**Tapping robot in a guarded demonstration cell, with operator's console**

**Who needs it**
- Automation integrators who set up one cell in a customer's showroom or training room.
- It taps a tablet app while a simulated plant runs on the console. It shows that such a robot needs no separate control cabinet.

**Goals**
- Volume: 10 a year. Build cost: up to €25,000.
- Payload 0.5 kg, for the integrator's own tools.
- Reach every point of the tablet's screen, and lift at least 5 mm between taps.
- One tap a second, from any corner to any other. Repeat within 0.3 mm.
- Tap with less than 3 N. A wrong program must never load the glass with more than 25 N.
- Duty: 8 hours a day, 200 days a year.

**Must fit**
- Tablet: 270 × 180 × 9 mm, screen 226 × 144 mm, always charging. Screen 0.95 to 1.2 m above the floor, readable from the front.
- Touch monitor: front 546 × 350 mm, body 500 × 310 × 45 mm.
- Supply: one 230 V socket, 650 W. No mains voltage in the robot cell.

**Size and mass**
- Floor space with doors shut: 1.8 × 0.95 m. Height: 1.9 m.
- Up to 180 kg. May be separated to pass a doorway 900 mm wide and 2,000 mm high.

**Safety and site**
- Indoors, 10 to 35 °C, with visitors on all sides.
- Visitors cannot reach moving parts. Opening the service access stops the robot.
- Emergency stops to ISO 13850 at the operator's hand and at the service side. Electrical equipment to EN 60204-1.
- A 150 N push at the top must not tip the cell, even with the console detached.
- The integrator can add signs and sensors without drilling the frame.
- Tablet and robot joints can be reached with hand tools.

## Design

**What the tapping asks for**

The screen's corners lie about 135 mm from its middle, so the platform must work within a 140 mm radius. The payload is small. Speed, repeatability and a clear view of the tablet shape the robot. Two hundred days of eight hours at a tap a second is 5.8 million taps a year, so the joints need hard running faces and cheap wearing parts.

**Why three sloping slides**

A gantry would carry motors and cables on moving beams. A delta keeps its motors still. With rotary arms of about 200 mm, 10 arcminutes of gearbox backlash would move the elbow 0.0029 × 200 = 0.58 mm, already past the 0.3 mm target. The same backlash at a belt pulley of 9.07 mm pitch radius moves a slide 0.03 mm. I choose linear axes.

Upright axes would stand beside the tablet and hide it. Mine form a pyramid, tip down, at 35°. The drive pulleys sit 411 mm up each slope, at 1,274 + 411 × sin 35° = 1,510 mm. That is the level of the roof plate, so motors stand above it and slides run below.

Each slide travels 205 mm, from 140 to 345 mm along its slope. Rods of 290 mm between ball centres lead to the platform. At 140 mm off centre they lean asin(140/290) = 29°; the joints allow 35°. The tightest place is a near corner of the screen. There one slide stands at 339 mm, which leaves 5.7 mm of lift.

**Drive, belt and stops**

Opposite corners differ by 149 mm of slide travel. With half a second for travel, the slide peaks at 2 × 149 / 0.5 = 596 mm/s. A 10 mm pitch ball screw on a 3,100 rpm motor gives only 517 mm/s. A 3:1 planetary stage and a 19-tooth AT3 pulley move the slide 57 mm a turn, so it reaches 3,100 / 60 / 3 × 57 = 982 mm/s.

Each slide feels about 2.5 kg, mostly the rotor seen through the gearing. At 2.4 m/s² that takes 6 N. Slide, rods, platform and payload weigh about 13 N, even if one axis bore them all. The motor's 0.37 N m gives 115 N. Current is limited to hold the pull to 130 N, below the belt's 140 N preload, so no strand goes slack. The belt is good for 410 N.

Slides would run back when power fails, so each motor has a 0.5 N m brake. If a drive coasts into its end at full speed, two buffers of 16 N/mm take ½ × 32 × 8.6² = 1.2 J in 8.6 mm. I estimate 355 N in the belt then.

The pyramid's tip is designed for 290 N downward: 3 × 130 × sin 35° = 224 N of reaction, plus about 68 N of belt axes. Apart from the belts' tension, nothing in the pyramid adjusts. The 6063 profiles are therefore milled square at both ends, and the 6061 end covers seat on them with dowels.

**Rods that come off by hand**

The rods are carbon tubes, 10 mm outside and 8 mm inside. Hardened 420 stainless balls of 10 mm run in acetal liners. Two springs per rod pair, about 20 N each, pull the sockets on. They act across the rods, so a load along a rod does not throw it off, and no tool is needed to change one.

**A stylus that gives way**

A 3 mm pin has 5 mm of sprung travel, at an estimated 0.7 to 2 N. It runs in two bushes spanning 34 mm and stands 9 mm out, so a swipe does not lock it.

Its barrel is held in the platform by a ball plunger in a greased vee with 30° flanks. An 11 N plunger lets go at about 11 × (tan 36° + 0.1) = 9 N. The barrel then rises through the platform. Run dry, with the strongest plunger, it takes about 14 × (tan 47° + 0.3) = 19 N. A thin earth wire lets the stylus work the capacitive screen. It is the only wire that crosses the robot's joints.

**A frame bought by the metre**

The cost aim and ten cells a year rule out costly moulds. A welded frame would also need drilling for every added sign. I use 6063 profile with 8 mm slots, sawn and drilled in jigs. Visitors meet smooth, bowed post faces outside; the slots look inward.

A 150 N push puts 75 N on each side frame. The joints at table level then carry about 75 × (0.80 + 0.56) / 4 = 26 N m. An 80 mm rail rocks on a 40 mm lever and needs 650 N of bolt pull. A 40 mm rail would need twice that.

The hood is vacuum formed in ABS. An injection mould of that size, spread over ten hoods a year, would cost more than the hood itself. Motor housings, slides and drive brackets are milled from 6061, shafts turned from C45, ABS panels routed. Guard panes are polycarbonate.

**Electronics without a cabinet**

Each motor carries its driver board, brake and absolute encoder. The controller sits under the hood. Mains voltage ends in the console, at a 24 V, 40 A supply on an earthed steel backplate; the console's side and rear panels are flame-retardant ABS. Four leads climb to the cell in a duct behind one post. Each unplugs at the console, and none fits another's socket.

Two stop buttons and a coded switch at the rear service pane lie in both channels of a safety relay. It cuts the brakes' feed at once, and two contactors drop 0.1 s later.

**Assembly and service**

The base frame closes round its panels, floor and table, which already carries pedestal and tablet. The guard frame follows. The robot is built complete on its 8 mm roof plate, lowered in and held by twelve screws. The console is joined to the cell by two plates under the low rails.

For service, ten screws are eased and the rear pane lifts 9 mm off its keyholes. That opens the way to tablet, rods and belts.

**Check against the brief**

- Screen reach: met, 135 mm needed of 140 mm. Lift: 5.7 mm at the near corners, against the 5 mm asked. This is the tightest spot, and a thicker tablet would use it up. Whether the height errors of frame, pedestal and rods stay within the 0.7 mm to spare is to be worked out; if not, the pedestal must be sawn shorter.
- Payload: met for drive force, about 20 N needed against 115 N. The platform has no tool flange, only the stylus's 7 mm bore, whose detent lets go at about 9 N, or 8.5 × 0.83 = 7 N with the weakest plunger; holding 0.5 kg (5 N, plus its acceleration) there is to be tested. If it slips, the platform needs a screwed tool seat.
- One tap a second: speed and force suffice; settling is to be tested.
- Repeatability, tap force, life and heat at 35 °C: to be tested. The guides run open, so dust matters.
- Glass load: about 9 N greased and 19 N dry by calculation; to be tested at speed. The grease must be renewed. The stylus can give way by about 60 mm; a program that drives on would press its holder onto the glass, so beyond that the 25 N limit is missed; a height limit set in the controller helps only as long as it holds. Before release, a switch that the rising barrel trips must therefore open the safety relay's channels and stop the drives within those 60 mm. Its place, its lead and the stopping distance are to be worked out; it may cost some of the spare speed and a second wire across the joints. The model doesn't have this switch yet.
- Tablet and monitor: met. The screen's middle is at 1,060 mm, between the 950 and 1,200 mm asked, and leans 12° toward the viewer; the monitor's body lies in a 502 × 312 mm opening in a 20° desk. A 5 V, 2 A lead charges the tablet; whether that keeps up with the app is to be tested.
- Floor space: met, about 1,615 × 845 mm of 1,800 × 950 mm, with stop button, locks and cables. Height: met, about 1,700 mm of 1,900 mm.
- Doorway: met, the cell alone is 800 mm wide and 1,700 mm high, for 900 × 2,000 mm.
- Mass: estimated 150 kg, to be weighed.
- Tipping: met. The cell alone, about 100 kg, resists with about 340 N m toward the front, where the robot stands, against at most 150 × 1.7 = 255 N m. Sway is to be tested.
- Power: the loads add up to about 620 W at a 90 % efficient supply; to be tested. No mains in the cell: met.
- Guarding and stops: panes close the robot's room on all four sides, and both stop buttons and the pane switch are in place; stopping time and conformity to the standards are to be tested. The rear stop button sits 164 + 440 = 604 mm above the floor, level with the brakes' release button: met. Set 15 mm lower, it would be 11 mm below the 600 mm that ISO 13850 recommends. A 50 N pull on the rear pane's upright edge may move it 5 to 8 mm. With the 2 mm gap there, that opens a slot of up to 10 mm, for which ISO 13857 asks 80 mm to moving parts; the nearest slide stays about 150 mm behind the pane: met.
- Additions without drilling: met on the rails' inner grooves; the outer faces have none, so signs hang behind the clear panes. Access with hand tools: met through the rear opening of 710 × 738 mm; the tablet's farthest clip screw lies about 575 mm in.
- Build cost: not costed; the parts list must be priced against the €25,000 before release. Sawn profile, bought drive parts and the absence of injection moulds serve it.

design.py (build123d, millimetres) builds the pieces and their assembly, and ends with product, the parts list, where each made piece names the folder of its shop programs. Its other words: bodies: what moves as one, the first standing still; joins: how the copies of a body hold; joints: a tree, each at 0 in the pose drawn; stops: copies that meet at the end of a range; loops: pins that close a linkage; couples: gears, screws, belts and cables; springs: their two ends; cables: drawn only; order: each copy with the way it comes from, and how far; show: about six seconds of the product at work; yearly: how many are made in a year; spec: the ratings, loads, sizes and flows of such a product; drives: what moves each axis; tools: tool points with their payload. Part 1 of 5:

FILE: design.py
"""Tripod robot with three inclined belt axes, in a guarded cell, with its console."""

import functools
import math
from typing import NamedTuple

from build123d import *


# Frame system: 40 series, slot 8
PROFILE, PROFILE_WALL, WIDE_RAIL, POST_BULGE, POST_ROUND, POST_CHAMFER = 40, 2.5, 80, 5, 14, 3
SLOT, SLOT_DEPTH, SLOT_CAVITY, SLOT_PITCH = 8.2, 9, 15, 20
RAIL_CORE, POST_CORE, POST_BOSS, SET_SCREW_IN = 8.2, 5, 7.5, 20
BOLT_D, BOLT_LENGTH, BOLT_THREAD = 8, 39, 7
BOLT_NECK, BOLT_DRAW, CONE_TIP = 4, 0.6, 1  # with the joint shut, the set screw's cone still has this much draw on the bolt's vee groove
PANEL_T, PANEL_LAP, GASKET_LIP, GASKET_SQUEEZE = 4, 7, 2, 0.5
BOARD_LAP, BOARD_PLAY = 7, 0.5
CAP_T, FOOT_H = 4, 3
PANEL_CLIP_W, PANEL_CLIP_H, PANEL_CLIP_X, PANE_CLIP_H, PANE_CLIP_X, PANE_CLIP_Z = 18, 18, 250, 4, 150, 208

# Cell
POST_PITCH, FRAME_TOP, SILL_TOP, LOW_RAIL_Z = 750, 1505, 727, 124
TABLE_T, FLOOR_T, TONGUE_T = 25, 12, 8
ANGLE_LEG, ANGLE_W, ANGLE_T, ANGLE_SCREW, ANGLE_X = 30, 20, 3, 18, 250  # four angles screw the table to the sills
ROOF, ROOF_T, ROOF_ROUND, ROOF_SCREW_PITCH = 786, 8, 16, 300
RAIL_LENGTH = POST_PITCH - PROFILE
SILL_Z, TOP_RAIL_Z, ROOF_TOP = SILL_TOP - WIDE_RAIL / 2, FRAME_TOP - PROFILE / 2, FRAME_TOP + ROOF_T
LOW_RAIL_TOP, SLOT_FLOOR = LOW_RAIL_Z + WIDE_RAIL / 2, PROFILE / 2 - SLOT_DEPTH
TABLE_Z, FLOOR_TOP = SILL_Z + SLOT_PITCH - SLOT / 2, LOW_RAIL_Z + SLOT_PITCH - SLOT / 2 + TONGUE_T
TABLE_TOP = TABLE_Z + TABLE_T

# Doors
DOOR_T, DOOR_GAP, DOOR_HEEL, DOOR_SWING = 12, 2, 9, 105
PIVOT_X, PIVOT_Y, PIVOT_D, PIVOT_IN_DOOR = -343, -11, 5, 20
WINDOW, WINDOW_Z, WINDOW_ROUND, WINDOW_LAP, WINDOW_T = (530, 375), 410, 14, 10, 3
LOCK_X, LOCK_D, CELL_LOCK_Z, CONSOLE_LOCK_Z = 316, 19, 402, 600
STAY_ON_DOOR, STAY_ON_RAIL = (200, 21), (320, 45)  # the pins of a slotted stay under the upper rail, from the pivot: it stops the door well before its heel meets the post
DOOR_Z = LOW_RAIL_TOP + 1

# Console
CONSOLE_X, CONSOLE_PITCH, DESK_Z, DESK_SLOPE = 807, 420, 927, 20
DESK_T, DESK_BEND, DESK_SKIRT, DESK_LIP, DESK_SCREW_X, DESK_SCREW_Y = 2, 2, 50, 30, 280, 130
MONITOR, SCREEN, MONITOR_BACK, BEZEL_T = (546, 350), (504, 305), (500, 310, 45), 6
GLASS_ROOM = 1.1
BUTTON, BUTTON_HOLE, BUTTON_X, BUTTON_PITCH = 23, 16, 194, 25
BUTTON_NUT, NUT_ROOM = (20, 4), 23  # the rail is bored out behind its face for the ring nuts
SIDE_RAIL = CONSOLE_PITCH - PROFILE
LINK, LINK_Y = (80, 60, 4), (-285, -45)  # two plates under the low rails join the console to the cell
DESK_LENGTH = SIDE_RAIL / math.cos(math.radians(DESK_SLOPE))
DESK_BACK_Z = DESK_Z + SIDE_RAIL * math.tan(math.radians(DESK_SLOPE))

# Tripod. Along an axis, x runs up the slope, z is the pulley shafts' direction, and the slide faces -y.
ROBOT_Y, APEX_Z, INCLINE, BEARINGS = -85, 1274, 35, (-30, 90, 210)
ROD_LENGTH, BALL_PITCH, PLATFORM_RADIUS = 290, 100, 47
PLATFORM_AT = Vector(76, -57, 1185)
IDLER_X, PULLEY_X, STROKE = 53, 411, 205
AXIS_W, AXIS_H, COVER_L = 46, 36, 44
CHANNEL_W, CHANNEL_FLOOR, RAIL_SEAT, BACK_SLOT_Z = 32, 2.2, 3.7, 9.5
SLOT_MOUTH, SLOT_MOUTH_X = (8, 5, 4), 4  # where the nuts go into the back slots
GUIDE_W, GUIDE_H, CARRIAGE, CARRIAGE_HOLES = 18, 7.5, (39, 12, 30), (12, 21)  # miniature guide, wide size 9
GUIDE_PITCH, GUIDE_SCREWS = 30, 10
PORT_Y, PORT_Z, DOWEL_Y, MOUNT_X = 14, 19, -7, 18.5
BELT_W, BELT_T, BELT_PITCH, BELT_TOOTH, TOOTH_FLANK = 10, 0.8, 3, (1.5, 1.1), 25  # profile AT3 with steel cords, good for 410 N
TEETH, PULLEY_D, TEETH_W, FLANGE_D, FLANGE_T = 19, 17.73, 11, 20.4, 1  # flanged AT3 pulley
JOURNAL_D, COLLAR_D, BEARING_D, BEARING_W, BEARING_Z = 12, 14, 21, 5, 8  # bearings 6801
STUB_D, STUB_TOP, COUPLING_D, HUB_L, JAW_L = 10, 35, 26, 9, 7
DISC_D, DISC_T, BLUE_CAP, BLUE_CAP_SUNK = 24, 2, (42, 13, 2), 1
BUFFER_Y, BUFFER_Z, BUFFER_D, BUFFER_H, BUFFER_SEAT = -12.5, 12, 7, 10, 14  # a pair at each end stops a drive that coasts at full speed (1.2 J) in 8.6, with 355 N in the belt
BUFFER_ROOM = (7.8, 10)  # only its foot is gripped, so that it gives over its whole length
SLIDE_L, SLIDE_W, SLIDE_NECK, SLIDE_TOP, SLIDE_FLANGE = 67, 38, 30, -26, -19
CLAMP, CLAMP_X, CLAMP_TOP, CLAMP_SCREWS, TENSION_Y = (22, 14.2, 16), 21.5, -18.5, 11, -14
CLAMP_TEETH, CLAMP_PLATE_T, PLATE_HEEL, CLAMP_BITE = 7, 2, (1.5, 2.3), 0.15  # the plate's heel hooks behind its clamp
TAKE_UP = 1.5  # the upper clamp is screwed home; the lower one is drawn in until the belt pulls 140 N, with this much to spare
SLIDE_TAIL, TAIL_TOP = 2 * (CLAMP_X + CLAMP[0]) + TAKE_UP - SLIDE_L, -21  # the neck runs on in the channel, over the lower belt clamp
BALL_X, BALL_Z, YOKE_NOSE, YOKE_CHAMFER = -30, -51, 8, 12
BALL_D, STUD_NECK, STUD_REACH, STUD_THREAD, STUD_FLATS = 10, 5, 16, 9, 8
SOCKET_D, SOCKET_FACE, SOCKET_SHANK, SOCKET_L, SPIGOT_END = 17, 1.5, 11, 20, 47
LINER_D, LINER_DEPTH = 13, 5
LINER_GRIP, BALL_PLAY = 0.08, 0.06  # the press fit closes the cup by its own amount, so the cup is turned that much larger: 10.14 loose, 10.06 in the socket
TUBE_D, TUBE_BORE, FERRULE_D, FERRULE_L = 10, 8, 12, 13
PIN_AT, PIN_D, PIN_L = 42, 3, 25
BAIL_WIRE, BAIL_EYE, BAIL_SPAN, BAIL_LEG, BAIL_BEND, BAIL_ANGLE = 1.5, 2.35, 16, 6, 2.5, 45
SPRING_D, SPRING_WIRE = 9.5, 1.2
PLATFORM_T, PLATFORM_POCKET, POCKET_RADIUS = 14, (34, 16, 10), 27
HOLDER_D, HOLDER_L, HOLDER_BORE, HOLDER_SPIGOT = 13, 22, 9, (12, 6)
BARREL_D, STYLUS_REACH, STYLUS_TRAVEL, BUSH_L, BUSH_COLLAR, TIP_L = 7, 92, 5, 10, 2, 4
STYLUS_D, STYLUS_HEAD, PLUNGER_BUSH, BUSH_SPAN = 3, (3.9, 1.5), (4.5, 5), 34  # the sprung pin runs in two bushes, and stands only 9 out of them
DETENT_Z, DETENT_BEARING, DETENT_BALL = 3, 150, 2.5
DETENT_W, DETENT_FLANK = 2, 30  # a greased vee: at 9 N (19 N if it runs dry) the barrel leaves its ball detent and rises through the platform
HUB_ARM, HUB_FOOT, HUB_TOP, HUB_DOME = 50, 34, 78, 170
BRACKET_W, BRACKET_TOP, BRACKET_FRONT, BRACKET_BACK, BRACKET_LEAN = 84, 55, -35, 41, 41
BRACKET_BORE, BRACKET_SCREW_R, BRACKET_DOWEL_R, BRACKET_SCREW_Y = 29, (325, 370), 347, 31
GUSSET_T, GUSSET_H, GUSSET_TIP, GUSSET_NOSE, GUSSET_SCREW_R = 16, 36, 424, 8, 409
AXIS_LENGTH = PULLEY_X - IDLER_X - COVER_L
SLIDE_LOW = (IDLER_X + PULLEY_X + SLIDE_TAIL - STROKE) / 2  # the stroke lies midway between the covers
BAR_END = BALL_PITCH / 2 - STUD_REACH

# Drive, with z = 0 on the motor's flange
MOTOR, MOTOR_FLANGE, MOTOR_SEAM, MOTOR_BACK, MOTOR_CAP, CAP_DOME = 67, 7, 44, 92, 9, 200
MOTOR_RIB, MOTOR_WAIST, MOTOR_BULGE, MOTOR_BOLTS = 8, 29.5, 32.5, 53
GEAR_L, GEAR_D, GEAR_FLANGE, GEAR_RATIO = 52, 60, 5, 3
GEAR_PILOT, GEAR_CIRCLE, MOTOR_PILOT = 40, 52, 36  # size 60 planetary gearbox
GEAR_SHAFT, GEAR_SHAFT_L, SUN_HUB_Z = 11, 13, 39  # ordered with the short output shaft, and a clamp hub for the motor's
STATOR_D, STATOR_Z, STATOR_L, ROTOR_D = 56, 15, 20, 28
FRONT_BEARING_Z, REAR_BEARING_Z, SHAFT_FLAT = 2, 43, 0.5
BRAKE_Z, BRAKE_D, BRAKE_L, BRAKE_ROOM, BRAKE_SCREW_R, ENCODER_L, WIRE_WAY = 52, 38, 12, 48, 16, 5, -21.5
BRAKE_PILOT, ENCODER_PILOT, PILOT_PLAY = (14, 2), (24, 1), 0.02  # the brake is centred in the rear bearing's bore, and the encoder in the brake
BOARD_Z, BOARD, BOARD_ROOM, BOARD_SCREWS = 72, (56, 50, 11), (58, 52, 12), (44, 37)
BOARD_RELIEF, RELIEF_DEPTH = [(57, 29, 5.5), (36, 51, 5.5)], 3  # the board lies on four corner lands
CAP_LIP, CAP_ROOM, CAP_ROOM_H = 1.5, (53, 47, 12), 5  # the cap is hollow, for the mated JST VH plugs (16.5 high) and the bends of their leads
PLUG_Z, POWER_Y, CAN_IN_Y, CAN_OUT_Y = 83, -13, 4.5, 17.5
MOTOR_Z = BRACKET_TOP + GEAR_L

# Hood and controller, from the roof's top and the robot's centre line
HOOD_WALL, HOOD_KNEE, HOOD_TOP, HOOD_PEAK, HOOD_END, HOOD_FRONT = 3.1, 27, 120, 206, 374, 187
HOOD_GAP = 0.5  # the trimmed rim stands clear of the roof
HOOD_LEAN, HOOD_DRAFT, HOOD_CREASE, CREASE_RUN, WING_ANGLE = 15, 3, 127, 0.34, 8
HOOD_WINDOW, HOOD_WINDOW_AT, WINDOW_FRAME = (124, 76), 45, (140, 88, 3)
HOOD_OPENING, HOOD_PANE, MAGNET, MAGNET_PITCH = (129, 79.5), (128, 80, 2), (3, 2), (135, 70)  # frame and pane pull off, for the controller's plugs
HOOD_MAGNET_L, MAGNET_PROUD = 3, 0.3  # the frame lies on the hood's magnets, clear of the formed face
PLUG_NOTCH = (50, 10, 11)  # width, room under the sockets, depth: open to the top, so that a drive lifts off
FASCIA_L, FASCIA_H, FASCIA_T, LAMP, LAMP_X = 410, 25, 8, 18, 76
CONTROLLER, CONTROLLER_Y, MODULE_W = (200, 55, 104), -120, 50
PILLAR_D, PILLAR_R, BRACKET_T = 12, 128, 2
HATCH_D, LID_D, LID_T = 216, 284, 2  # the motors overhang the hood, so plugs, fuses and controller are reached from above

# Pedestal and tablet
PEDESTAL, TABLET_Z, TABLET_TILT = 80, 1061, 12
PEDESTAL_INLET_D, TIE_HOLE_D, TIE_HOLE_Z = 12, 3, (212, 269)
TABLET, TABLET_ROUND, DISPLAY = (270, 180, 9), 16, (226, 144)
CRADLE, CRADLE_ROUND, CLIP_W, CLIP_WALL, CLIP_LIP, USB_Y = (244, 154, 10), 20, 22, 5, 2, 43

PX, NX, PY, NY, PZ, NZ = (1, 0, 0), (-1, 0, 0), (0, 1, 0), (0, -1, 0), (0, 0, 1), (0, 0, -1)
UP, DOWN = (Align.CENTER, Align.CENTER, Align.MIN), (Align.CENTER, Align.CENTER, Align.MAX)
BOTH, THIRDS, QUARTERS = (-1, 1), (0, 120, 240), (0, 90, 180, 270)
COARSE = {2.5: 0.45, 3: 0.5, 4: 0.7, 5: 0.8, 6: 1, 8: 1.25}
LEAD_IN, DOWEL_GRIP, LUG_T = 0.5, 0.03, 0.8


def sin(angle):
    return math.sin(math.radians(angle))


def cos(angle):
    return math.cos(math.radians(angle))


def tan(angle):
    return math.tan(math.radians(angle))


def moved(place, *point):
    return (place * Pos(*point)).position


def turned(place, way):
    return moved(place, *way) - place.position


def facing(at, way):
    return Plane(tuple(at), z_dir=tuple(way)).location


def corners(width, height):
    return [(x * width / 2, y * height / 2) for x, y in ((-1, -1), (1, -1), (1, 1), (-1, 1))]


def on_axis(radius, height):
    """x and z along an axis of a point that is given from the centre line and the floor."""
    rise = height - APEX_Z
    return radius * cos(INCLINE) + rise * sin(INCLINE), rise * cos(INCLINE) - radius * sin(INCLINE)


class Holes(NamedTuple):
    """Like holes: their mouths, the way into the piece, and their form. A thread is plain at its major diameter."""

    places: list
    along: tuple
    d: float
    depth: float
    kind: str = "drilled"
    through: bool = False
    counterbore: tuple = (0, 0)
    countersink: float = 0
    fine_pitch: float = 0
    pointed: bool = False

    @property
    def pitch(self):
        return self.fine_pitch or COARSE[self.d]

    @property
    def drill_depth(self):
        return self.depth + (2 * self.pitch if self.kind == "tapped" and not self.through else 0)

    def seats(self, lift=0):
        """Where the screws' heads bear."""
        return [facing(Vector(p) + Vector(self.along) * (self.counterbore[1] - lift), -Vector(self.along)) for p in self.places]

    def threads(self):
        return [{"male": False, "d": self.d, "pitch": self.pitch, "from": Vector(p), "to": Vector(p) + Vector(self.along) * self.depth} for p in self.places]


def cut_holes(*sets):
    for holes in sets:
        with Locations(*[facing(p, holes.along) for p in holes.places]):
            Cylinder(holes.d / 2, holes.depth, align=UP, mode=Mode.SUBTRACT)
            if holes.drill_depth > holes.depth:
                Cylinder((holes.d - holes.pitch) / 2, holes.drill_depth, align=UP, mode=Mode.SUBTRACT)
            if holes.pointed:
                with Locations((0, 0, holes.depth)):
                    Cone(holes.d / 2, 0, holes.d / 2 / tan(59), align=UP, mode=Mode.SUBTRACT)
            if holes.counterbore[0]:
                Cylinder(holes.counterbore[0] / 2, holes.counterbore[1], align=UP, mode=Mode.SUBTRACT)
            if holes.countersink:
                Cone(holes.countersink / 2, 0, holes.countersink / 2, align=UP, mode=Mode.SUBTRACT)


def cut_seat(z, way, d, depth):
    """A round seat on the z axis, with a lead-in at its mouth."""
    with Locations(facing((0, 0, z), way)):
        Cylinder(d / 2, depth, align=UP, mode=Mode.SUBTRACT)
        Cone(d / 2 + LEAD_IN, d / 2, LEAD_IN, align=UP, mode=Mode.SUBTRACT)


def polygon(points, plane=Plane.XY):
    with BuildSketch(plane) as shape:
        with BuildLine():
            Polyline(*points, close=True)
        make_face()
    return shape.sketch


def half_section(points):
    return polygon(points, Plane.XZ)


def rounded(width, height, radius, plane=Plane.XY):
    with BuildSketch(plane) as shape:
        RectangleRounded(width, height, radius)
    return shape.sketch


def block(x, y, z, mode=Mode.ADD):
    with Locations((sum(x) / 2, sum(y) / 2, sum(z) / 2)):
        Box(x[1] - x[0], y[1] - y[0], z[1] - z[0], mode=mode)


def disc(d, z0, z1, mode=Mode.ADD):
    with Locations((0, 0, z0)):
        Cylinder(d / 2, z1 - z0, align=UP, mode=mode)


def hexagon(flats, z0, z1, mode=Mode.ADD):
    with BuildSketch(Plane.XY.offset(z0)) as shape:
        RegularPolygon(flats / 2, 6, major_radius=False)
    extrude(shape.sketch, z1 - z0, mode=mode)


def cut_d_bore(d, z0, z1):
    with BuildSketch(Plane.XY.offset(z0)) as shape:
        Circle(d / 2 + 0.01)
        with Locations((d - SHAFT_FLAT + 0.02, 0)):
            Rectangle(d, d, mode=Mode.SUBTRACT)
    extrude(shape.sketch, z1 - z0, mode=Mode.SUBTRACT)


# ---------------------------------------------------------------- standard parts

HEADS = {  # head diameter, head height, key
    "ISO4762": {3: (5.5, 3, 2.5), 4: (7, 4, 3), 5: (8.5, 5, 4), 6: (10, 6, 5)},
    "ISO7380": {3: (5.7, 1.65, 2), 4: (7.6, 2.2, 2.5), 5: (9.5, 2.75, 3), 6: (10.5, 3.3, 4)},
    "ISO10642": {4: (8.96, 2.48, 2.5), 6: (13.44, 3.72, 4)},
    "ISO4026": {2.5: (2.5, 0, 1.3)},
    "ISO4027": {5: (5, 0, 2.5)},
    "TAPPING": {3.9: (7.4, 3.2, 2.5)},
    "WOOD": {4: (8, 2, 2.5)},
}


@functools.cache
def make_screw(standard, d, length):
    head, high, key = HEADS[standard][d]
    r, end = d / 2, 0.1 * d
    point, taper = {"WOOD": (0.15, 1.2 * d), "TAPPING": (0.4, 0.8 * d), "ISO4027": (CONE_TIP / 2, r - CONE_TIP / 2)}.get(standard, (r - end, end))
    tip = [(0, -length), (point, -length), (r, taper - length)]
    if standard in ("ISO4762", "TAPPING"):
        top = [(r, 0), (head / 2, 0), (head / 2, high - end), (head / 2 - end, high), (0, high)]
    elif standard == "ISO7380":
        top = [(r, 0), (head / 2, 0), (head / 2, 0.15 * high), (0.38 * head, 0.65 * high), (0.22 * head, high), (0, high)]
    elif not high:
        top = [(r, 0), (0, 0)]
    else:
        top = [(r, -high), (head / 2, 0), (0, 0)]
    with BuildPart() as screw:
        revolve(half_section(tip + top), Axis.Z)
        hexagon(key, top[-1][1] - 0.45 * d, top[-1][1], Mode.SUBTRACT)
    return screw.part


@functools.cache
def make_dowel(d, length):
    with BuildPart() as dowel:
        disc(d, 0, length)
        chamfer(dowel.edges().filter_by(GeomType.CIRCLE), 0.1 * d)
    return dowel.part


@functools.cache
def make_ring(outside, bore, width):
    with BuildPart() as ring:
        disc(outside, 0, width)
        disc(bore, 0, width, Mode.SUBTRACT)
    return ring.part


def make_nut(flats, bore, height):
    with BuildPart() as nut:
        hexagon(flats, 0, height)
        disc(bore, 0, height, Mode.SUBTRACT)
    return nut.part


def make_gland(d, bore, flats):
    r, cap = d / 2, flats / 2 + 1.1
    with BuildPart() as gland:
        revolve(half_section([(0, -8), (r, -8), (r, 0), (r - 0.4, 0), (r - 0.4, 5.5), (cap, 5.5), (cap, 19), (cap - 0.6, 21), (r - 0.4, 25), (0, 25)]), Axis.Z)
        hexagon(flats, 0, 3.5)
        disc(bore, -8, 25, Mode.SUBTRACT)
    return gland.part


GROMMET_COLLAR = 1.5


def make_grommet(hole, wall):
    """Its collar lies on z = 0, and its barb catches behind the wall."""
    r, collar = hole / 2, GROMMET_COLLAR
    with BuildPart() as grommet:
        revolve(half_section([(r - 1, -collar), (r + collar, -collar), (r + collar, 0), (r, 0), (r, wall), (r + 0.6, wall), (r - 0.4, wall + 2), (r - 1, wall + 2)]), Axis.Z)
    return grommet.part


class Coding(NamedTuple):
    """A round screw-locked connector, IEC 61076-2: coupling thread, mounting thread with its pitch and length, spanner size, and the angle of its key."""

    d: float
    mount: float
    pitch: float
    tail: float
    flats: float
    key: float = 0


POWER, CAN, TRUNK = Coding(12, 12, 1, 4.5, 14), Coding(8, 8, 1, 4.5, 10), Coding(23, 25, 1.5, 10, 30)  # no plug fits another lead's socket
NETWORK, CHARGER, GUARD_LOOP = (Coding(12, 16, 1.5, 10, 19, key) for key in (45, 135, 225))
SOCKET_NOSE, PLUG_FROM, PLUG_END, TERMINATOR_END = 12, 5, 38, 26


def make_socket(kind):
    """The panel's face is z = 0."""
    insert = kind.d / 3
    with BuildPart() as socket:
        disc(kind.mount, -kind.tail, 0)
        hexagon(kind.flats, 0, 3)
        disc(kind.d, 0, SOCKET_NOSE)
        disc(2 * insert + 0.1, PLUG_FROM - 1, SOCKET_NOSE, Mode.SUBTRACT)
        with Locations(Rot(0, 0, kind.key)):
            block((insert - 0.8, insert + 0.2), (-0.7, 0.7), (PLUG_FROM - 1, SOCKET_NOSE))
    return socket.part


def make_plug(kind, end=PLUG_END):
    r, insert, nut = kind.d / 2, kind.d / 3, 0.62 * kind.d
    with BuildPart() as plug:
        revolve(half_section([(0, PLUG_FROM), (insert, PLUG_FROM), (insert, SOCKET_NOSE), (r, SOCKET_NOSE), (r, PLUG_FROM), (nut, PLUG_FROM), (nut, 17), (r + 0.5, 18), (r, end - 6), (insert, end), (0, end)]), Axis.Z)
        with Locations(Rot(0, 0, kind.key)):
            block((insert - 0.9, insert + 0.2), (-0.8, 0.8), (PLUG_FROM, SOCKET_NOSE), Mode.SUBTRACT)
    return plug.part


SET_SCREW_L = 8
SET_SCREW_TOP = BOLT_NECK / 2 + BOLT_DRAW + CONE_TIP / 2 + SET_SCREW_L  # from the bolt's axis


def make_connector_bolt():
    """The set screw's cone rides down the groove's outer flank, clear of its floor, and so draws the rail onto its post."""
    r, neck, flank = BOLT_D / 2, SLOT_DEPTH + SET_SCREW_IN - BOLT_DRAW, (BOLT_D - BOLT_NECK) / 2
    with BuildPart() as bolt:
        revolve(half_section([(0, -BOLT_THREAD), (2.5, -BOLT_THREAD), (3, LEAD_IN - BOLT_THREAD), (3, 0), (r, 0), (r, neck - flank), (r - flank, neck), (r, neck + flank),
                              (r, BOLT_LENGTH - 1), (r - 1, BOLT_LENGTH), (0, BOLT_LENGTH)]), Axis.Z)
        hexagon(4, BOLT_LENGTH - 4, BOLT_LENGTH, Mode.SUBTRACT)
    return bolt.part


def make_foot():
    with BuildPart() as foot:
        hexagon(27, -FOOT_H, 0)
        disc(6, 0, 12)
    return foot.part


# ---------------------------------------------------------------- frame profiles


def cut_slot(x, y, angle):
    """A T-slot whose mouth lies at x, y and looks along the angle."""
    half = [(1, SLOT / 2), (-PROFILE_WALL, SLOT / 2), (-PROFILE_WALL, SLOT_CAVITY / 2), (-5.5, SLOT_CAVITY / 2), (-SLOT_DEPTH, SLOT / 2)]
    with Locations(Location((x, y), angle)):
        Polygon(*half, *[(u, -v) for u, v in reversed(half)], align=None, mode=Mode.SUBTRACT)


def post_outline():
    h, bulge = PROFILE / 2, PROFILE / 2 + POST_BULGE
    with BuildSketch() as outline:
        with BuildLine():
            Polyline((h, -h), (h, h - POST_CHAMFER), (h - POST_CHAMFER, h), (-h, h))
            ThreePointArc((-h, h), (-bulge, 0), (-h, -h))
            ThreePointArc((-h, -h), (0, -bulge), (h, -h))
        make_face()
        fillet(outline.vertices().sort_by_distance((-h, -h))[0], POST_ROUND)
    return outline.sketch


@functools.cache
def post_section():
    h, core, lip = PROFILE / 2, POST_BOSS, SLOT_CAVITY / 2 + PROFILE_WALL
    with BuildSketch() as chambers:
        offset(post_outline(), -PROFILE_WALL, kind=Kind.INTERSECTION)
        Polygon((-core, -core / 2), (-core / 2, -core), (SLOT_FLOOR - 1, -core), (SLOT_FLOOR + 2.5, -lip), (h, -lip), (h, h), (-lip, h), (-lip, SLOT_FLOOR + 2.5), (-core, SLOT_FLOOR - 1), align=None, mode=Mode.SUBTRACT)
        Rectangle(2 * PROFILE, PROFILE_WALL, rotation=45, mode=Mode.SUBTRACT)
    with BuildSketch() as section:
        add(post_outline())
        add(chambers.sketch, mode=Mode.SUBTRACT)
        cut_slot(h, 0, 0)
        cut_slot(0, h, 90)
        Circle(POST_CORE / 2, mode=Mode.SUBTRACT)
    return section.sketch


@functools.cache
def rail_section(height):
    """The closed face looks along -x."""
    h, top, wall, lip = PROFILE / 2, height / 2, PROFILE_WALL, SLOT_CAVITY / 2 + PROFILE_WALL
    with BuildSketch() as section:
        RectangleRounded(PROFILE, height, 2)
        cut_slot(0, top, 90)
        cut_slot(0, -top, -90)
        for z in (0,) if height == PROFILE else (-SLOT_PITCH, 0, SLOT_PITCH):
            cut_slot(h, z, 0)
        Circle(RAIL_CORE / 2, mode=Mode.SUBTRACT)
        with Locations(*[((h - wall + lip) / 2, side * (top - h + (h - wall + lip) / 2)) for side in BOTH]):
            Rectangle(h - wall - lip, h - wall - lip, mode=Mode.SUBTRACT)
        if height == PROFILE:
            half = [(wall - h, top - wall), (-lip, top - wall), (-lip, 12), (-7, 8)]
            add(polygon(half + [(x, -y) for x, y in reversed(half)]), mode=Mode.SUBTRACT)
        else:
            roof, back = top - SLOT_DEPTH - wall, SLOT_FLOOR - wall
            for side in BOTH:
                add(polygon([(x, side * y) for x, y in ((wall - h, wall / 2), (-7, wall / 2), (-3, 7), (back, 7), (back, roof), (wall - h, roof))]), mode=Mode.SUBTRACT)
    return section.sketch


def post_holes(length, rails):
    """Threads for the connector bolts of the rails, and in the core at the top."""
    return [Holes([(SLOT_FLOOR, 0, z) for z in rails], NX, 6, SLOT_FLOOR + POST_BOSS, "tapped", True), Holes([(0, SLOT_FLOOR, z) for z in rails], NY, 6, SLOT_FLOOR + POST_BOSS, "tapped", True),
            Holes([(0, 0, length)], NZ, 6, 10, "tapped")]


FOOT_THREAD = Holes([(0, 0, 0)], PZ, 6, 14, "tapped")
POST_CORNER, POST_SET_SCREW_Z = (PROFILE - POST_CHAMFER) / 2, SLOT_DEPTH + SET_SCREW_IN - CAP_T
BASE_POST, UPPER_POST = SILL_TOP - CAP_T - FOOT_H, FRAME_TOP - CAP_T - SILL_TOP
FRONT_POST, REAR_POST = DESK_Z - FOOT_H, DESK_BACK_Z - FOOT_H
BASE_POST_HOLES = [*post_holes(BASE_POST, (LOW_RAIL_Z - FOOT_H, SILL_Z - FOOT_H)), FOOT_THREAD]
FRONT_POST_HOLES = [*post_holes(FRONT_POST, (LOW_RAIL_Z - FOOT_H, FRONT_POST - WIDE_RAIL / 2)), FOOT_THREAD]
REAR_POST_HOLES = [*post_holes(REAR_POST, (LOW_RAIL_Z - FOOT_H, REAR_POST - WIDE_RAIL / 2)), FOOT_THREAD]
UPPER_POST_HOLES = [*post_holes(UPPER_POST, (TOP_RAIL_Z - SILL_TOP,)), Holes([(0, 0, 0)], PZ, RAIL_CORE, BOLT_LENGTH, pointed=True),
                    Holes([(POST_CORNER, POST_CORNER, POST_SET_SCREW_Z)], (-cos(45), -sin(45), 0), 5, 24, "tapped")]


def post(length, holes):
    with BuildPart() as profile:
        extrude(post_section(), length)
        cut_holes(*holes)
    return profile.part


def make_base_post():
    return post(BASE_POST, BASE_POST_HOLES)


def make_upper_post():
    return post(UPPER_POST, UPPER_POST_HOLES)


def make_front_post():
    return post(FRONT_POST, FRONT_POST_HOLES)


def make_rear_post():
    return post(REAR_POST, REAR_POST_HOLES)


def core_threads(places):
    """M5 from the floor of the inner slot into the core."""
    return Holes([(x, SLOT_FLOOR, 0) for x in places], NY, 5, 9.5, "tapped")


def set_screw_holes(length):
    return core_threads([side * (length / 2 - SET_SCREW_IN) for side in BOTH])


PIVOT_HOLES = [Holes([(PIVOT_X, PIVOT_Y, side * WIDE_RAIL / 2)], (0, 0, -side), PIVOT_D + 0.1, WIDE_RAIL / 2, through=True) for side in BOTH]
BUTTON_PLACES = [BUTTON_X + k * BUTTON_PITCH for k in (-1, 0, 1)]
DESK_THREADS = core_threads([-DESK_SCREW_X, 0, DESK_SCREW_X])
ROOF_THREADS = Holes([(side * ROOF_SCREW_PITCH / 2, 0, SLOT_FLOOR) for side in BOTH], NZ, 6, 9.5, "tapped")
TRUNK_X, TRUNK_PITCH, TRUNK_HOLE = -300, 30, 14
PANE_T, PANE_GAP, PANE_EDGE, PANE_SCREWS = 5, 2, 12, (-220, 0, 220)  # the rear pane hangs on ten screws, and lifts off once they are eased, for tablet, rods and belts
PANE_LIFT, KEYHOLE = 9, (5.5, 11)
PANE_BLOCK, PANE_BLOCK_FLOOR, PANE_BLOCK_SCREW = (16, 16), 3, 10  # two blocks in each rear post's slot take the screws of the pane's upright edges
SWITCH, SWITCH_X, SWITCH_SCREWS = (36, 26, 13), -190, (22, -6)  # the coded guard switch hangs under the top rail, at the edge that the pane opens by first
SWITCH_GAP = PANE_T + 1  # it senses its magnet through the pane
SWITCH_THREADS = Holes([(SWITCH_X + side * SWITCH_SCREWS[0] / 2, 0, -SLOT_FLOOR) for side in BOTH], PZ, 4, 9.5, "tapped")
PANE_THREADS = Holes([(x, -PROFILE / 2, 0) for x in PANE_SCREWS], PY, 5, SLOT_FLOOR + PROFILE / 2, "tapped", True)
WIDE_RAIL_HOLES, SIDE_RAIL_HOLES = [set_screw_holes(RAIL_LENGTH)], [set_screw_holes(SIDE_RAIL)]
DOOR_RAIL_HOLES = [*WIDE_RAIL_HOLES, *PIVOT_HOLES]
DESK_RAIL_HOLES, PANE_RAIL_HOLES = [*WIDE_RAIL_HOLES, DESK_THREADS], [*WIDE_RAIL_HOLES, PANE_THREADS]
BUTTON_RAIL_HOLES = [*DESK_RAIL_HOLES, *PIVOT_HOLES]
BUTTON_SEATS = Holes([(x, PROFILE / 2, 0) for x in BUTTON_PLACES], NY, BUTTON_HOLE + 0.2, PROFILE, through=True, counterbore=(NUT_ROOM, PROFILE - PROFILE_WALL))
TOP_RAIL_HOLES = [*WIDE_RAIL_HOLES, ROOF_THREADS]
CABLE_RAIL_HOLES = [*TOP_RAIL_HOLES, PANE_THREADS, SWITCH_THREADS, Holes([(TRUNK_X + k * TRUNK_PITCH, -PROFILE / 2, 0) for k in (0, 1)], PY, TRUNK_HOLE, PROFILE, through=True)]
SLOPE_RAIL_HOLES = [Holes([(side * DESK_SCREW_Y, 0, SLOT_FLOOR) for side in BOTH], NZ, 5, 2 * SLOT_FLOOR, "tapped", True)]


def rail(height, length, holes):
    with BuildPart() as profile:
        extrude(Plane.YZ * rail_section(height), length / 2, both=True)
        cut_holes(*holes)
    return profile.part


def make_wide_rail():
    return rail(WIDE_RAIL, RAIL_LENGTH, WIDE_RAIL_HOLES)


def make_side_rail():
    return rail(WIDE_RAIL, SIDE_RAIL, SIDE_RAIL_HOLES)


def make_door_rail():
    return rail(WIDE_RAIL, RAIL_LENGTH, DOOR_RAIL_HOLES)


def make_pane_rail():
    return rail(WIDE_RAIL, RAIL_LENGTH, PANE_RAIL_HOLES)


def make_desk_rail():
    return rail(WIDE_RAIL, RAIL_LENGTH, DESK_RAIL_HOLES)


def make_button_rail():
    return rail(WIDE_RAIL, RAIL_LENGTH, [*BUTTON_RAIL_HOLES, BUTTON_SEATS])


def make_top_rail():
    return rail(PROFILE, RAIL_LENGTH, TOP_RAIL_HOLES)


def make_cable_rail():
    return rail(PROFILE, RAIL_LENGTH, CABLE_RAIL_HOLES)


def make_slope_rail():
    with BuildPart() as profile:
        extrude(Plane.YZ * rail_section(PROFILE), DESK_LENGTH / 2 + PROFILE, both=True)
        for side in BOTH:
            split(bisect_by=Plane((side * DESK_LENGTH / 2, 0, 0), z_dir=(side * cos(DESK_SLOPE), side * sin(DESK_SLOPE), 0)), keep=Keep.BOTTOM)
        cut_holes(*SLOPE_RAIL_HOLES)
    return profile.part


POST_CAP_HOLE = Holes([(0, 0, CAP_T)], NZ, 6.6, CAP_T, through=True, countersink=12.6)


def make_post_cap():
    with BuildPart() as cap:
        extrude(post_outline(), CAP_T)
        cut_holes(POST_CAP_HOLE)
    return cap.part


def make_joint_plate():
    with BuildPart() as plate:
        extrude(post_outline(), CAP_T)
        disc(BOLT_D + 0.3, 0, CAP_T, Mode.SUBTRACT)
        block((SLOT_FLOOR - 0.3, PROFILE), (-SLOT / 2 - 0.3, SLOT / 2 + 0.3), (0, CAP_T), Mode.SUBTRACT)
        block((-SLOT / 2 - 0.3, SLOT / 2 + 0.3), (SLOT_FLOOR - 0.3, PROFILE), (0, CAP_T), Mode.SUBTRACT)
    return plate.part


LINK_HOLES = Holes([(side * (CONSOLE_X - POST_PITCH) / 2, 0, 0) for side in BOTH], PZ, 6, LINK[2], through=True)


def make_link_plate():
    with BuildPart() as plate:
        extrude(rounded(*LINK[:2], 6), LINK[2])
        cut_holes(LINK_HOLES)
    return plate.part


DUCT_X, DUCT_OUT, DUCT_WALL, DUCT_L, DUCT_Z = (-15, 15), 45, 1.2, 320, (240, 740, 1060)  # behind the right rear post


def make_cable_duct():
    """Trough and lid as one; the foam tape on its back follows the post's bulge."""
    with BuildPart() as duct:
        block(DUCT_X, (-DUCT_OUT, -PROFILE / 2), (0, DUCT_L))
        extrude(post_outline(), DUCT_L, mode=Mode.SUBTRACT)
        block((DUCT_X[0] + DUCT_WALL, DUCT_X[1] - DUCT_WALL), (DUCT_WALL - DUCT_OUT, -PROFILE / 2 - POST_BULGE - DUCT_WALL), (0, DUCT_L), Mode.SUBTRACT)
    return duct.part


# ---------------------------------------------------------------- panels, boards and doors

SLOPE_DROP = PROFILE / cos(DESK_SLOPE)
OPENINGS = {  # width, and height at the left and right edge
    "base": (RAIL_LENGTH, *[SILL_TOP - WIDE_RAIL - LOW_RAIL_TOP] * 2),
    "guard": (RAIL_LENGTH, *[FRAME_TOP - PROFILE - SILL_TOP] * 2),
    "back": (RAIL_LENGTH, *[DESK_BACK_Z - WIDE_RAIL - LOW_RAIL_TOP] * 2),
    "side": (SIDE_RAIL, DESK_Z - SLOPE_DROP - LOW_RAIL_TOP, DESK_BACK_Z - SLOPE_DROP - LOW_RAIL_TOP),
}
GLAND_HOLE, STOP_HOLE, INLET_HOLE = 16.3, 22.5, (48, 28)  # M16 glands, 22 mm stop button, C14 inlet with switch
BASE_GLAND, INLET_AT, STOP_AT, REAR_STOP_AT = (-250, 440), (-250, 70), (-140, 670), (-130, 440)  # one stop button is at the operator's right hand, one under the service pane
RELEASE_AT = (-80, 440)  # held down, a button beside the rear stop lifts the brakes, so that the slides can be moved by hand
BACK_SOCKETS = {TRUNK: (200, 70), NETWORK: (245, 70), CHARGER: (280, 70), GUARD_LOOP: (315, 70)}  # every lead to the cell unplugs here
VENT, VENT_PITCH, VENTS, VENT_ROWS = (80, 5), 15, 36, (170, 730)  # air in low and out high


def opening(name, lap):
    width, left, right = OPENINGS[name]
    with BuildSketch() as shape:
        offset(polygon([(-width / 2, 0), (width / 2, 0), (width / 2, right), (-width / 2, left)]), lap, kind=Kind.INTERSECTION)
    return shape.sketch


def panel(name, rounds=()):
    with BuildPart() as sheet:
        extrude(opening(name, PANEL_LAP), PANEL_T / 2, both=True)
        for places, d in rounds:
            with Locations(*places):
                Cylinder(d / 2, PANEL_T, mode=Mode.SUBTRACT)
    return sheet.part


def make_base_panel():
    return panel("base")


def make_base_back():
    return panel("base", [([BASE_GLAND], GLAND_HOLE), ([REAR_STOP_AT], STOP_HOLE), ([RELEASE_AT], BUTTON_HOLE + 0.3)])


def make_guard_pane():
    return panel("guard")


PANE_ROWS = (SILL_Z - SILL_TOP, TOP_RAIL_Z - SILL_TOP)
PANE_BLOCK_ROWS = [PANE_ROWS[0] + k * (PANE_ROWS[1] - PANE_ROWS[0]) / 3 for k in (1, 2)]
PANE_SEATS = [(x, z, PANE_T) for z in PANE_ROWS for x in PANE_SCREWS]
EDGE_SCREWS = [(side * (RAIL_LENGTH / 2 - PANE_BLOCK_SCREW), z) for side in BOTH for z in PANE_BLOCK_ROWS]


def service_outline():
    """One corner is cut back for the cables."""
    half, bottom, top = RAIL_LENGTH / 2 - PANE_GAP, PANE_ROWS[0] - PANE_EDGE, PANE_ROWS[1] + PANE_EDGE
    step_x, step = TRUNK_X + 1.5 * TRUNK_PITCH, PANE_ROWS[1] - TRUNK_HOLE / 2 - GROMMET_COLLAR - PANE_LIFT
    with BuildSketch() as outline:
        add(polygon([(-half, bottom), (half, bottom), (half, top), (step_x, top), (step_x, step), (-half, step)]))
        fillet(outline.vertices(), 4)
    return outline.sketch


def pane_slots():
    """Keyholes at the top, keyholes whose eyes run out at the sides, and slots open to the edge at the bottom."""
    bottom, top = ([(x, row) for x in PANE_SCREWS] for row in PANE_ROWS)
    with BuildSketch() as slots:
        for places, length in ((bottom, PANE_EDGE + 2), (top + EDGE_SCREWS, PANE_LIFT)):
            with Locations(*[(x, z - length / 2) for x, z in places]):
                SlotCenterToCenter(length, KEYHOLE[0], rotation=90)
        with Locations(*[(x, z - PANE_LIFT) for x, z in top]):
            Circle(KEYHOLE[1] / 2)
        with Locations(*[(x + math.copysign(PANE_BLOCK_SCREW / 2, x), z - PANE_LIFT) for x, z in EDGE_SCREWS]):
            SlotCenterToCenter(PANE_BLOCK_SCREW, KEYHOLE[1])
    return slots.sketch


def make_service_pane():
    with BuildPart() as pane:
        extrude(service_outline(), PANE_T)
        extrude(pane_slots(), PANE_T, mode=Mode.SUBTRACT)
    return pane.part


PANE_BLOCK_THREAD = Holes([(0, -PROFILE / 2, PANE_BLOCK_SCREW)], PY, 5, 14, "tapped", True)


def make_pane_block():
    """The post's slot runs along x, and its face is z = 0."""
    width, height = PANE_BLOCK
    with BuildPart() as holder:
        block((-width / 2, width / 2), (-PROFILE / 2, width / 2), (0, height))
        cut_holes(Holes([(0, 0, height)], NZ, 5.5, height, through=True, counterbore=(10, height - PANE_BLOCK_FLOOR)), PANE_BLOCK_THREAD)
    return holder.part


SWITCH_HOLES = Holes([(side * SWITCH_SCREWS[0] / 2, SWITCH_SCREWS[1], SWITCH[2]) for side in BOTH], NZ, 4.5, SWITCH[2], through=True)


def make_guard_switch(holes=()):
    with BuildPart() as switch:
        extrude(rounded(*SWITCH[:2], 2), SWITCH[2])
        cut_holes(*holes)
    return switch.part


def make_panel_clip(height):
    """Its barbed tongue goes between the gasket and the slot's lip, and its nose bears on the panel."""
    lip, panel_face, over = SLOT / 2, PANEL_T / 2, GASKET_LIP + 0.2
    tongue = [(lip, 0), (lip, -PROFILE_WALL), (lip + 0.5, -PROFILE_WALL), (lip - 0.3, -5), (lip - 0.6, -5), (lip - 0.6, over)]
    with BuildPart() as clip:
        extrude(polygon([*tongue, (panel_face, over), (panel_face, height), (panel_face + 3, height), (9, over), (9, 0)], Plane.YZ), PANEL_CLIP_W / 2, both=True)
    return clip.part


SLOT_NUT_THREAD = Holes([(0, 0, -0.5)], NZ, 5, 4.8, "tapped", True)


def make_slot_nut():
    """It goes into a slot lengthwise, and a quarter turn puts it behind the lips. The slot runs along x, and the profile's face is z = 0."""
    with BuildPart() as nut:
        disc(SLOT_CAVITY - 1, -PROFILE_WALL - 2.8, -PROFILE_WALL)
        block((-SLOT / 2 + 0.1, SLOT / 2 - 0.1), (-SLOT, SLOT), (-SLOT, 0), Mode.INTERSECT)
        disc(SLOT - 0.2, -PROFILE_WALL, -0.5)
        cut_holes(SLOT_NUT_THREAD)
    return nut.part


def make_console_side():
    return panel("side")


def make_stop_side():
    return panel("side", [([STOP_AT], STOP_HOLE)])


def make_console_back():
    with BuildPart() as back:
        add(panel("back", [([at], kind.mount + 0.3) for kind, at in BACK_SOCKETS.items()]))
        with BuildSketch():
            with Locations(INLET_AT):
                Rectangle(*INLET_HOLE)
            with Locations(*[(0, z) for z in VENT_ROWS]), GridLocations(VENT_PITCH, 0, VENTS, 1):
                SlotOverall(*VENT, rotation=90)
        extrude(amount=PANEL_T, both=True, mode=Mode.SUBTRACT)
    return back.part


def make_gasket(name):
    with BuildPart() as gasket:
        extrude(opening(name, SLOT_DEPTH), SLOT / 2, both=True)
        extrude(opening(name, -GASKET_LIP), SLOT, both=True, mode=Mode.SUBTRACT)
        extrude(opening(name, PANEL_LAP - GASKET_SQUEEZE), PANEL_T / 2 - GASKET_SQUEEZE, both=True, mode=Mode.SUBTRACT)
    return gasket.part


def board_outline(depth):
    """With a tongue for each rail, and a notch for each post."""
    with BuildSketch() as outline:
        Rectangle(RAIL_LENGTH + 2 * BOARD_LAP, depth - 2 * BOARD_PLAY)
        Rectangle(RAIL_LENGTH - 2 * BOARD_PLAY, depth + 2 * BOARD_LAP)
        fillet([v for v in outline.vertices() if abs(v.X) < RAIL_LENGTH / 2 and abs(v.Y) < depth / 2], 3.2)
    return outline.sketch


def tongued_board(depth, thickness, holes=()):
    """The tongued face lies on z = 0."""
    with BuildPart() as board:
        extrude(board_outline(depth), TONGUE_T)
        block((BOARD_PLAY - RAIL_LENGTH / 2, RAIL_LENGTH / 2 - BOARD_PLAY), (BOARD_PLAY - depth / 2, depth / 2 - BOARD_PLAY), (0, thickness))
        cut_holes(*holes)
    return board.part


PEDESTAL_CORES = corners(PEDESTAL / 2, PEDESTAL / 2)
TABLE_HOLES = [Holes([(x, ROBOT_Y + y, TABLE_T) for x, y in PEDESTAL_CORES], NZ, 6.6, TABLE_T, through=True), Holes([(0, ROBOT_Y, TABLE_T)], NZ, 16, TABLE_T, through=True)]
TABLE_PILOTS = Holes([(x, y, 0) for x, y in corners(RAIL_LENGTH - 2 * ANGLE_SCREW, 2 * ANGLE_X)], PZ, 2.8, 19, pointed=True)
ANGLE_RAIL_HOLE = Holes([(0, ANGLE_T, SILL_Z - TABLE_Z)], NY, 6.5, ANGLE_T, through=True)
ANGLE_TABLE_HOLE = Holes([(0, ANGLE_SCREW, -ANGLE_T)], PZ, 4.5, ANGLE_T, through=True, countersink=8)
BACKPLATE, BACKPLATE_T, BACKPLATE_X = (500, 865), 2, 78  # the switchgear's earthed steel plate stands on the shelf, against the rear rails
BACKPLATE_FOOT, FOOT_SCREWS, FOOT_SCREW_IN = 30, (-200, 0, 200), 20
COMPUTER_AT, COMPUTER, COMPUTER_SCREWS = (-200, 0), (200, 180, 60), (216, 140)
BACKPLATE_PILOTS = [(BACKPLATE_X + x, SIDE_RAIL / 2 - FOOT_SCREW_IN) for x in FOOT_SCREWS]
COMPUTER_PILOTS = [(COMPUTER_AT[0] + x, COMPUTER_AT[1] + y) for x, y in corners(*COMPUTER_SCREWS)]
SHELF_HOLES = [Holes([(x, -y, FLOOR_T) for x, y in BACKPLATE_PILOTS + COMPUTER_PILOTS], NZ, 2.8, FLOOR_T, through=True)]


def make_table():
    return tongued_board(RAIL_LENGTH, TABLE_T, [*TABLE_HOLES, TABLE_PILOTS])


def make_table_angle():
    """The rail's face is y = 0, and the table's underside z = 0."""
    with BuildPart() as angle:
        extrude(polygon([(0, 0), (0, -ANGLE_LEG), (ANGLE_T, -ANGLE_LEG), (ANGLE_T, -ANGLE_T), (ANGLE_LEG, -ANGLE_T), (ANGLE_LEG, 0)], Plane.YZ), ANGLE_W / 2, both=True)
        cut_holes(ANGLE_RAIL_HOLE, ANGLE_TABLE_HOLE)
    return angle.part


def make_cell_floor():
    return tongued_board(RAIL_LENGTH, FLOOR_T)


def make_console_shelf():
    return tongued_board(SIDE_RAIL, FLOOR_T, SHELF_HOLES)


PANE_REBATE = (WINDOW[0] + 2 * WINDOW_LAP + 2, WINDOW[1] + 2 * WINDOW_LAP + 2, WINDOW_ROUND + WINDOW_LAP + 1)
DOOR_X = (PIVOT_X - DOOR_HEEL, RAIL_LENGTH / 2 - DOOR_GAP)
CELL_DOOR_H, CONSOLE_DOOR_H = SILL_TOP - WIDE_RAIL - DOOR_GAP - DOOR_Z, DESK_Z - WIDE_RAIL - DOOR_GAP - DOOR_Z

def pivot_seats(height):
    return [Holes([(PIVOT_X, 0, DOOR_T / 2)], PY, PIVOT_D + 0.1, PIVOT_IN_DOOR), Holes([(PIVOT_X, height, DOOR_T / 2)], NY, PIVOT_D + 0.1, PIVOT_IN_DOOR)]


STAY_BAR, STAY_Z, STAY_T, STAY_PIN, STAY_HEAD, STAY_PLAY = (16, 3), -6, 2.5, 6, (11, 2), 0.2  # heights count from the upper rail's underside
STAY_PLATE, STAY_BRACKET, STAY_LUG = (90, -36), (46, 30), 9  # width and end of each angle's upright leg, and how far its lug passes the pin
STAY_MIDDLE = STAY_Z - STAY_BAR[1] / 2
STAY_DOOR_FACE, STAY_RAIL_FACE = DOOR_T / 2 - STAY_ON_DOOR[1], PROFILE / 2 - PIVOT_Y - STAY_ON_RAIL[1]
STAY_PLATE_HOLES = Holes([(x, STAY_DOOR_FACE + STAY_T, -21) for x in (-36, -12, 12, 36)], NY, 4.5, STAY_T, through=True, countersink=8)
STAY_BRACKET_HOLES = Holes([(side * 15, STAY_RAIL_FACE + STAY_T, WIDE_RAIL / 2 - SLOT_PITCH) for side in BOTH], NY, 5.5, STAY_T, through=True)


def stay_span(swing):
    """From the door's pin to the rail's."""
    return Vector(*STAY_ON_RAIL) - Vector(*STAY_ON_DOOR).rotate(Axis.Z, -swing)


def stay_pilots(height):
    return Holes([(PIVOT_X + STAY_ON_DOOR[0] + x, height + DOOR_GAP + z, 0) for x, _, z in STAY_PLATE_HOLES.places], PZ, 2.8, 10)


def lock_hole(z):
    return Holes([(LOCK_X, z - DOOR_Z, 0)], PZ, LOCK_D + 0.5, DOOR_T, through=True)


def make_cell_door():
    """The back lies on z = 0."""
    middle = Plane((0, WINDOW_Z - DOOR_Z, 0))
    with BuildPart() as door:
        block(DOOR_X, (0, CELL_DOOR_H), (0, DOOR_T))
        extrude(rounded(*WINDOW, WINDOW_ROUND, middle), DOOR_T, mode=Mode.SUBTRACT)
        extrude(rounded(*PANE_REBATE, middle), WINDOW_T, mode=Mode.SUBTRACT)
        cut_holes(lock_hole(CELL_LOCK_Z), *pivot_seats(CELL_DOOR_H), stay_pilots(CELL_DOOR_H))
    return door.part


def make_console_door():
    with BuildPart() as door:
        block(DOOR_X, (0, CONSOLE_DOOR_H), (0, DOOR_T))
        cut_holes(lock_hole(CONSOLE_LOCK_Z), *pivot_seats(CONSOLE_DOOR_H), stay_pilots(CONSOLE_DOOR_H))
    return door.part


def make_door_pane():
    with BuildPart() as pane:
        extrude(rounded(WINDOW[0] + 2 * WINDOW_LAP, WINDOW[1] + 2 * WINDOW_LAP, WINDOW_ROUND + WINDOW_LAP), WINDOW_T)
    return pane.part


def stay_angle(size, face, way, holes):
    """Its leg lies on y = face, and its riveted pin goes up (1) or down (-1) through the bar."""
    width, end = size
    seat, neck = (STAY_MIDDLE + side * way * (STAY_BAR[1] / 2 + STAY_PLAY) for side in BOTH)
    back = seat - way * STAY_T
    with BuildPart() as angle:
        extrude(polygon([(face, end), (face, seat), (STAY_LUG, seat), (STAY_LUG, back), (face + STAY_T, back), (face + STAY_T, end)], Plane.YZ), width / 2, both=True)
        disc(STAY_PIN, *sorted((seat, neck)))
        disc(STAY_HEAD[0], *sorted((neck, neck + way * STAY_HEAD[1])))
        cut_holes(holes)
    return angle.part


def make_stay_plate():
    return stay_angle(STAY_PLATE, STAY_DOOR_FACE, 1, STAY_PLATE_HOLES)


def make_stay_bracket():
    return stay_angle(STAY_BRACKET, STAY_RAIL_FACE, -1, STAY_BRACKET_HOLES)


def make_stay_bar():
    """It turns on the door's pin, which is the origin; the end of its slot meets the rail's pin at the door's full swing."""
    near, far = stay_span(0).length - STAY_PIN, stay_span(DOOR_SWING).length - STAY_PLAY / 2
    with BuildPart() as bar:
        with BuildSketch(Plane.XY.offset(STAY_Z)):
            with Locations(((far + STAY_PIN) / 2, 0)):
                SlotCenterToCenter(far + STAY_PIN, STAY_BAR[0])
            with Locations(((near + far) / 2, 0)):
                SlotCenterToCenter(far - near, STAY_PIN + STAY_PLAY, mode=Mode.SUBTRACT)
            Circle((STAY_PIN + STAY_PLAY) / 2, mode=Mode.SUBTRACT)
        extrude(amount=-STAY_BAR[1])
    return bar.part


def make_door_buffer():
    with BuildPart() as buffer:
        barb = [(SLOT / 2, 0), (SLOT / 2, -PROFILE_WALL), (SLOT / 2 + 0.6, -PROFILE_WALL), (SLOT / 2 - 1, -7)]
        extrude(polygon(barb + [(-y, z) for y, z in reversed(barb)], Plane.YZ), 10, both=True)
        block((-10, 10), (PIVOT_Y + DOOR_T / 2, 5), (0, 14))
    return buffer.part


LOCK_L, CAM_T, CAM_REACH, CAM_CRANK, CAM_SQUARE = 19, 2.5, 46, 6, 8  # quarter-turn cam lock, M19 x 1
CAM_THREAD = Holes([(0, 0, -LOCK_L - CAM_T)], PZ, 4, 8, "tapped", True)


def make_lock_barrel():
    with BuildPart() as barrel:
        revolve(half_section([(7, 0.2 - LOCK_L), (LOCK_D / 2, 0.2 - LOCK_L), (LOCK_D / 2, 0), (16, 0), (16, 1.5), (14, 3), (7, 3)]), Axis.Z)
    return barrel.part


def make_lock_plug():
    with BuildPart() as plug:
        revolve(half_section([(0, -LOCK_L), (6.95, -LOCK_L), (6.95, 3.05), (12, 3.05), (12, 8), (10, 10), (0, 11)]), Axis.Z)
        block((-CAM_SQUARE / 2, CAM_SQUARE / 2), (-CAM_SQUARE / 2, CAM_SQUARE / 2), (-LOCK_L - CAM_T, -LOCK_L))
        cut_holes(CAM_THREAD)
    return plug.part


def make_lock_cam():
    upper = [(-9, 0), (16, 0), (24, CAM_CRANK - 0.4), (CAM_REACH, CAM_CRANK - 0.4)]
    with BuildPart() as cam:
        extrude(half_section(upper + [(x, z - CAM_T) for x, z in reversed(upper)]), 8, both=True)
        Box(CAM_SQUARE + 0.1, CAM_SQUARE + 0.1, 4 * CAM_T, mode=Mode.SUBTRACT)
    return cam.part


# ---------------------------------------------------------------- console

DESK_RELIEF, LIP_SETBACK, MONITOR_SCREWS = 1.5, 6, (524, 200)
DESK_OUTER = DESK_BEND + DESK_T
DESK_FLAT_X = RAIL_LENGTH / 2 - DESK_OUTER
DESK_FLAT_Y = (DESK_OUTER * tan(45 - DESK_SLOPE / 2), DESK_LENGTH - DESK_OUTER * tan(45 + DESK_SLOPE / 2))
DESK_FLANGES = [  # middle of the bend's start, way outward, angle, length from the mould line, width
    ((0, DESK_FLAT_Y[0]), (0, -1), 90 - DESK_SLOPE, DESK_SKIRT, 2 * (DESK_FLAT_X - DESK_RELIEF)),
    ((0, DESK_FLAT_Y[1]), (0, 1), 90 + DESK_SLOPE, DESK_SKIRT, 2 * (DESK_FLAT_X - DESK_RELIEF)),
    *[((side * DESK_FLAT_X, sum(DESK_FLAT_Y) / 2), (side, 0), 90, DESK_LIP, DESK_FLAT_Y[1] - DESK_FLAT_Y[0] - 2 * LIP_SETBACK) for side in BOTH],
]
DESK_DOWN, DESK_AHEAD = Vector(0, -sin(DESK_SLOPE), -cos(DESK_SLOPE)), Vector(0, cos(DESK_SLOPE), -sin(DESK_SLOPE))
DESK_HOLES = [
    Holes([Vector(x, 0, 0) + DESK_DOWN * WIDE_RAIL / 2 + DESK_AHEAD * DESK_T for x, _, _ in DESK_THREADS.places], -DESK_AHEAD, 6, DESK_T),
    Holes([Vector(x, DESK_LENGTH, 0) + DESK_DOWN * WIDE_RAIL / 2 - DESK_AHEAD * DESK_T for x, _, _ in DESK_THREADS.places], DESK_AHEAD, 6, DESK_T),
    *[Holes([(side * (RAIL_LENGTH / 2 - DESK_T), DESK_LENGTH / 2 - PROFILE / 2 * tan(DESK_SLOPE) + end * DESK_SCREW_Y, -PROFILE / 2) for end in BOTH], (side, 0, 0), 6, DESK_T) for side in BOTH],
]
BUTTON_NOTCH = (3 * BUTTON_PITCH, 23)  # in the front skirt, for the buttons' nuts and wires
MONITOR_HOLES = Holes([(x, DESK_LENGTH / 2 + y, -DESK_T) for x, y in corners(*MONITOR_SCREWS)], PZ, 4.5, DESK_T)
MONITOR_THREADS = Holes([(x, y, 0) for x, y in corners(*MONITOR_SCREWS)], PZ, 4, 5, "tapped", True)


def bent_flange(plane, thickness, radius, angle, length):
    """The section of a flange that bends down from the plane's origin; length counts from the mould line."""
    outer = radius + thickness
    leg = length - outer * tan(angle / 2)
    arc = lambda r, a: Vector(r * sin(a), r * cos(a) - outer)
    run = Vector(cos(angle), -sin(angle)) * leg
    with BuildSketch(plane) as section:
        with BuildLine():
            for r in (outer, radius):
                ThreePointArc(arc(r, 0), arc(r, angle / 2), arc(r, angle))
            Polyline(arc(outer, angle), arc(outer, angle) + run, arc(radius, angle) + run, arc(radius, angle))
            Line(arc(outer, 0), arc(radius, 0))
        make_face()
    return section.sketch


def make_desk_top():
    (y0, y1), x = DESK_FLAT_Y, DESK_FLAT_X
    with BuildPart() as desk:
        block((-x, x), (y0 + LIP_SETBACK, y1 - LIP_SETBACK), (-DESK_T, 0))
        block((DESK_RELIEF - x, x - DESK_RELIEF), (y0, y1), (-DESK_T, 0))
        for at, way, angle, length, width in DESK_FLANGES:
            extrude(bent_flange(Plane(at, x_dir=way, z_dir=(way[1], -way[0], 0)), DESK_T, DESK_BEND, angle, length), width / 2, both=True)
        extrude(rounded(MONITOR_BACK[0] + 2, MONITOR_BACK[1] + 2, 2, Plane((0, DESK_LENGTH / 2, 0))), -DESK_T, mode=Mode.SUBTRACT)
        with Locations(Plane(Vector(BUTTON_X, 0, 0) + DESK_DOWN * (DESK_SKIRT - BUTTON_NOTCH[1]), x_dir=PX, z_dir=DESK_DOWN)):
            Box(BUTTON_NOTCH[0], 4 * DESK_T, DESK_SKIRT, align=UP, mode=Mode.SUBTRACT)
        cut_holes(*DESK_HOLES, MONITOR_HOLES)
    return desk.part


def make_monitor():
    with BuildPart() as monitor:
        extrude(rounded(*MONITOR, 3), BEZEL_T)
        chamfer(monitor.edges().group_by(Axis.Z)[-1], 1)
        Box(*MONITOR_BACK, align=DOWN)
        with Locations((0, 0, BEZEL_T)):
            Box(*[size + 2 * GLASS_ROOM for size in SCREEN], 3, align=DOWN, mode=Mode.SUBTRACT)
        cut_holes(MONITOR_THREADS)
    return monitor.part
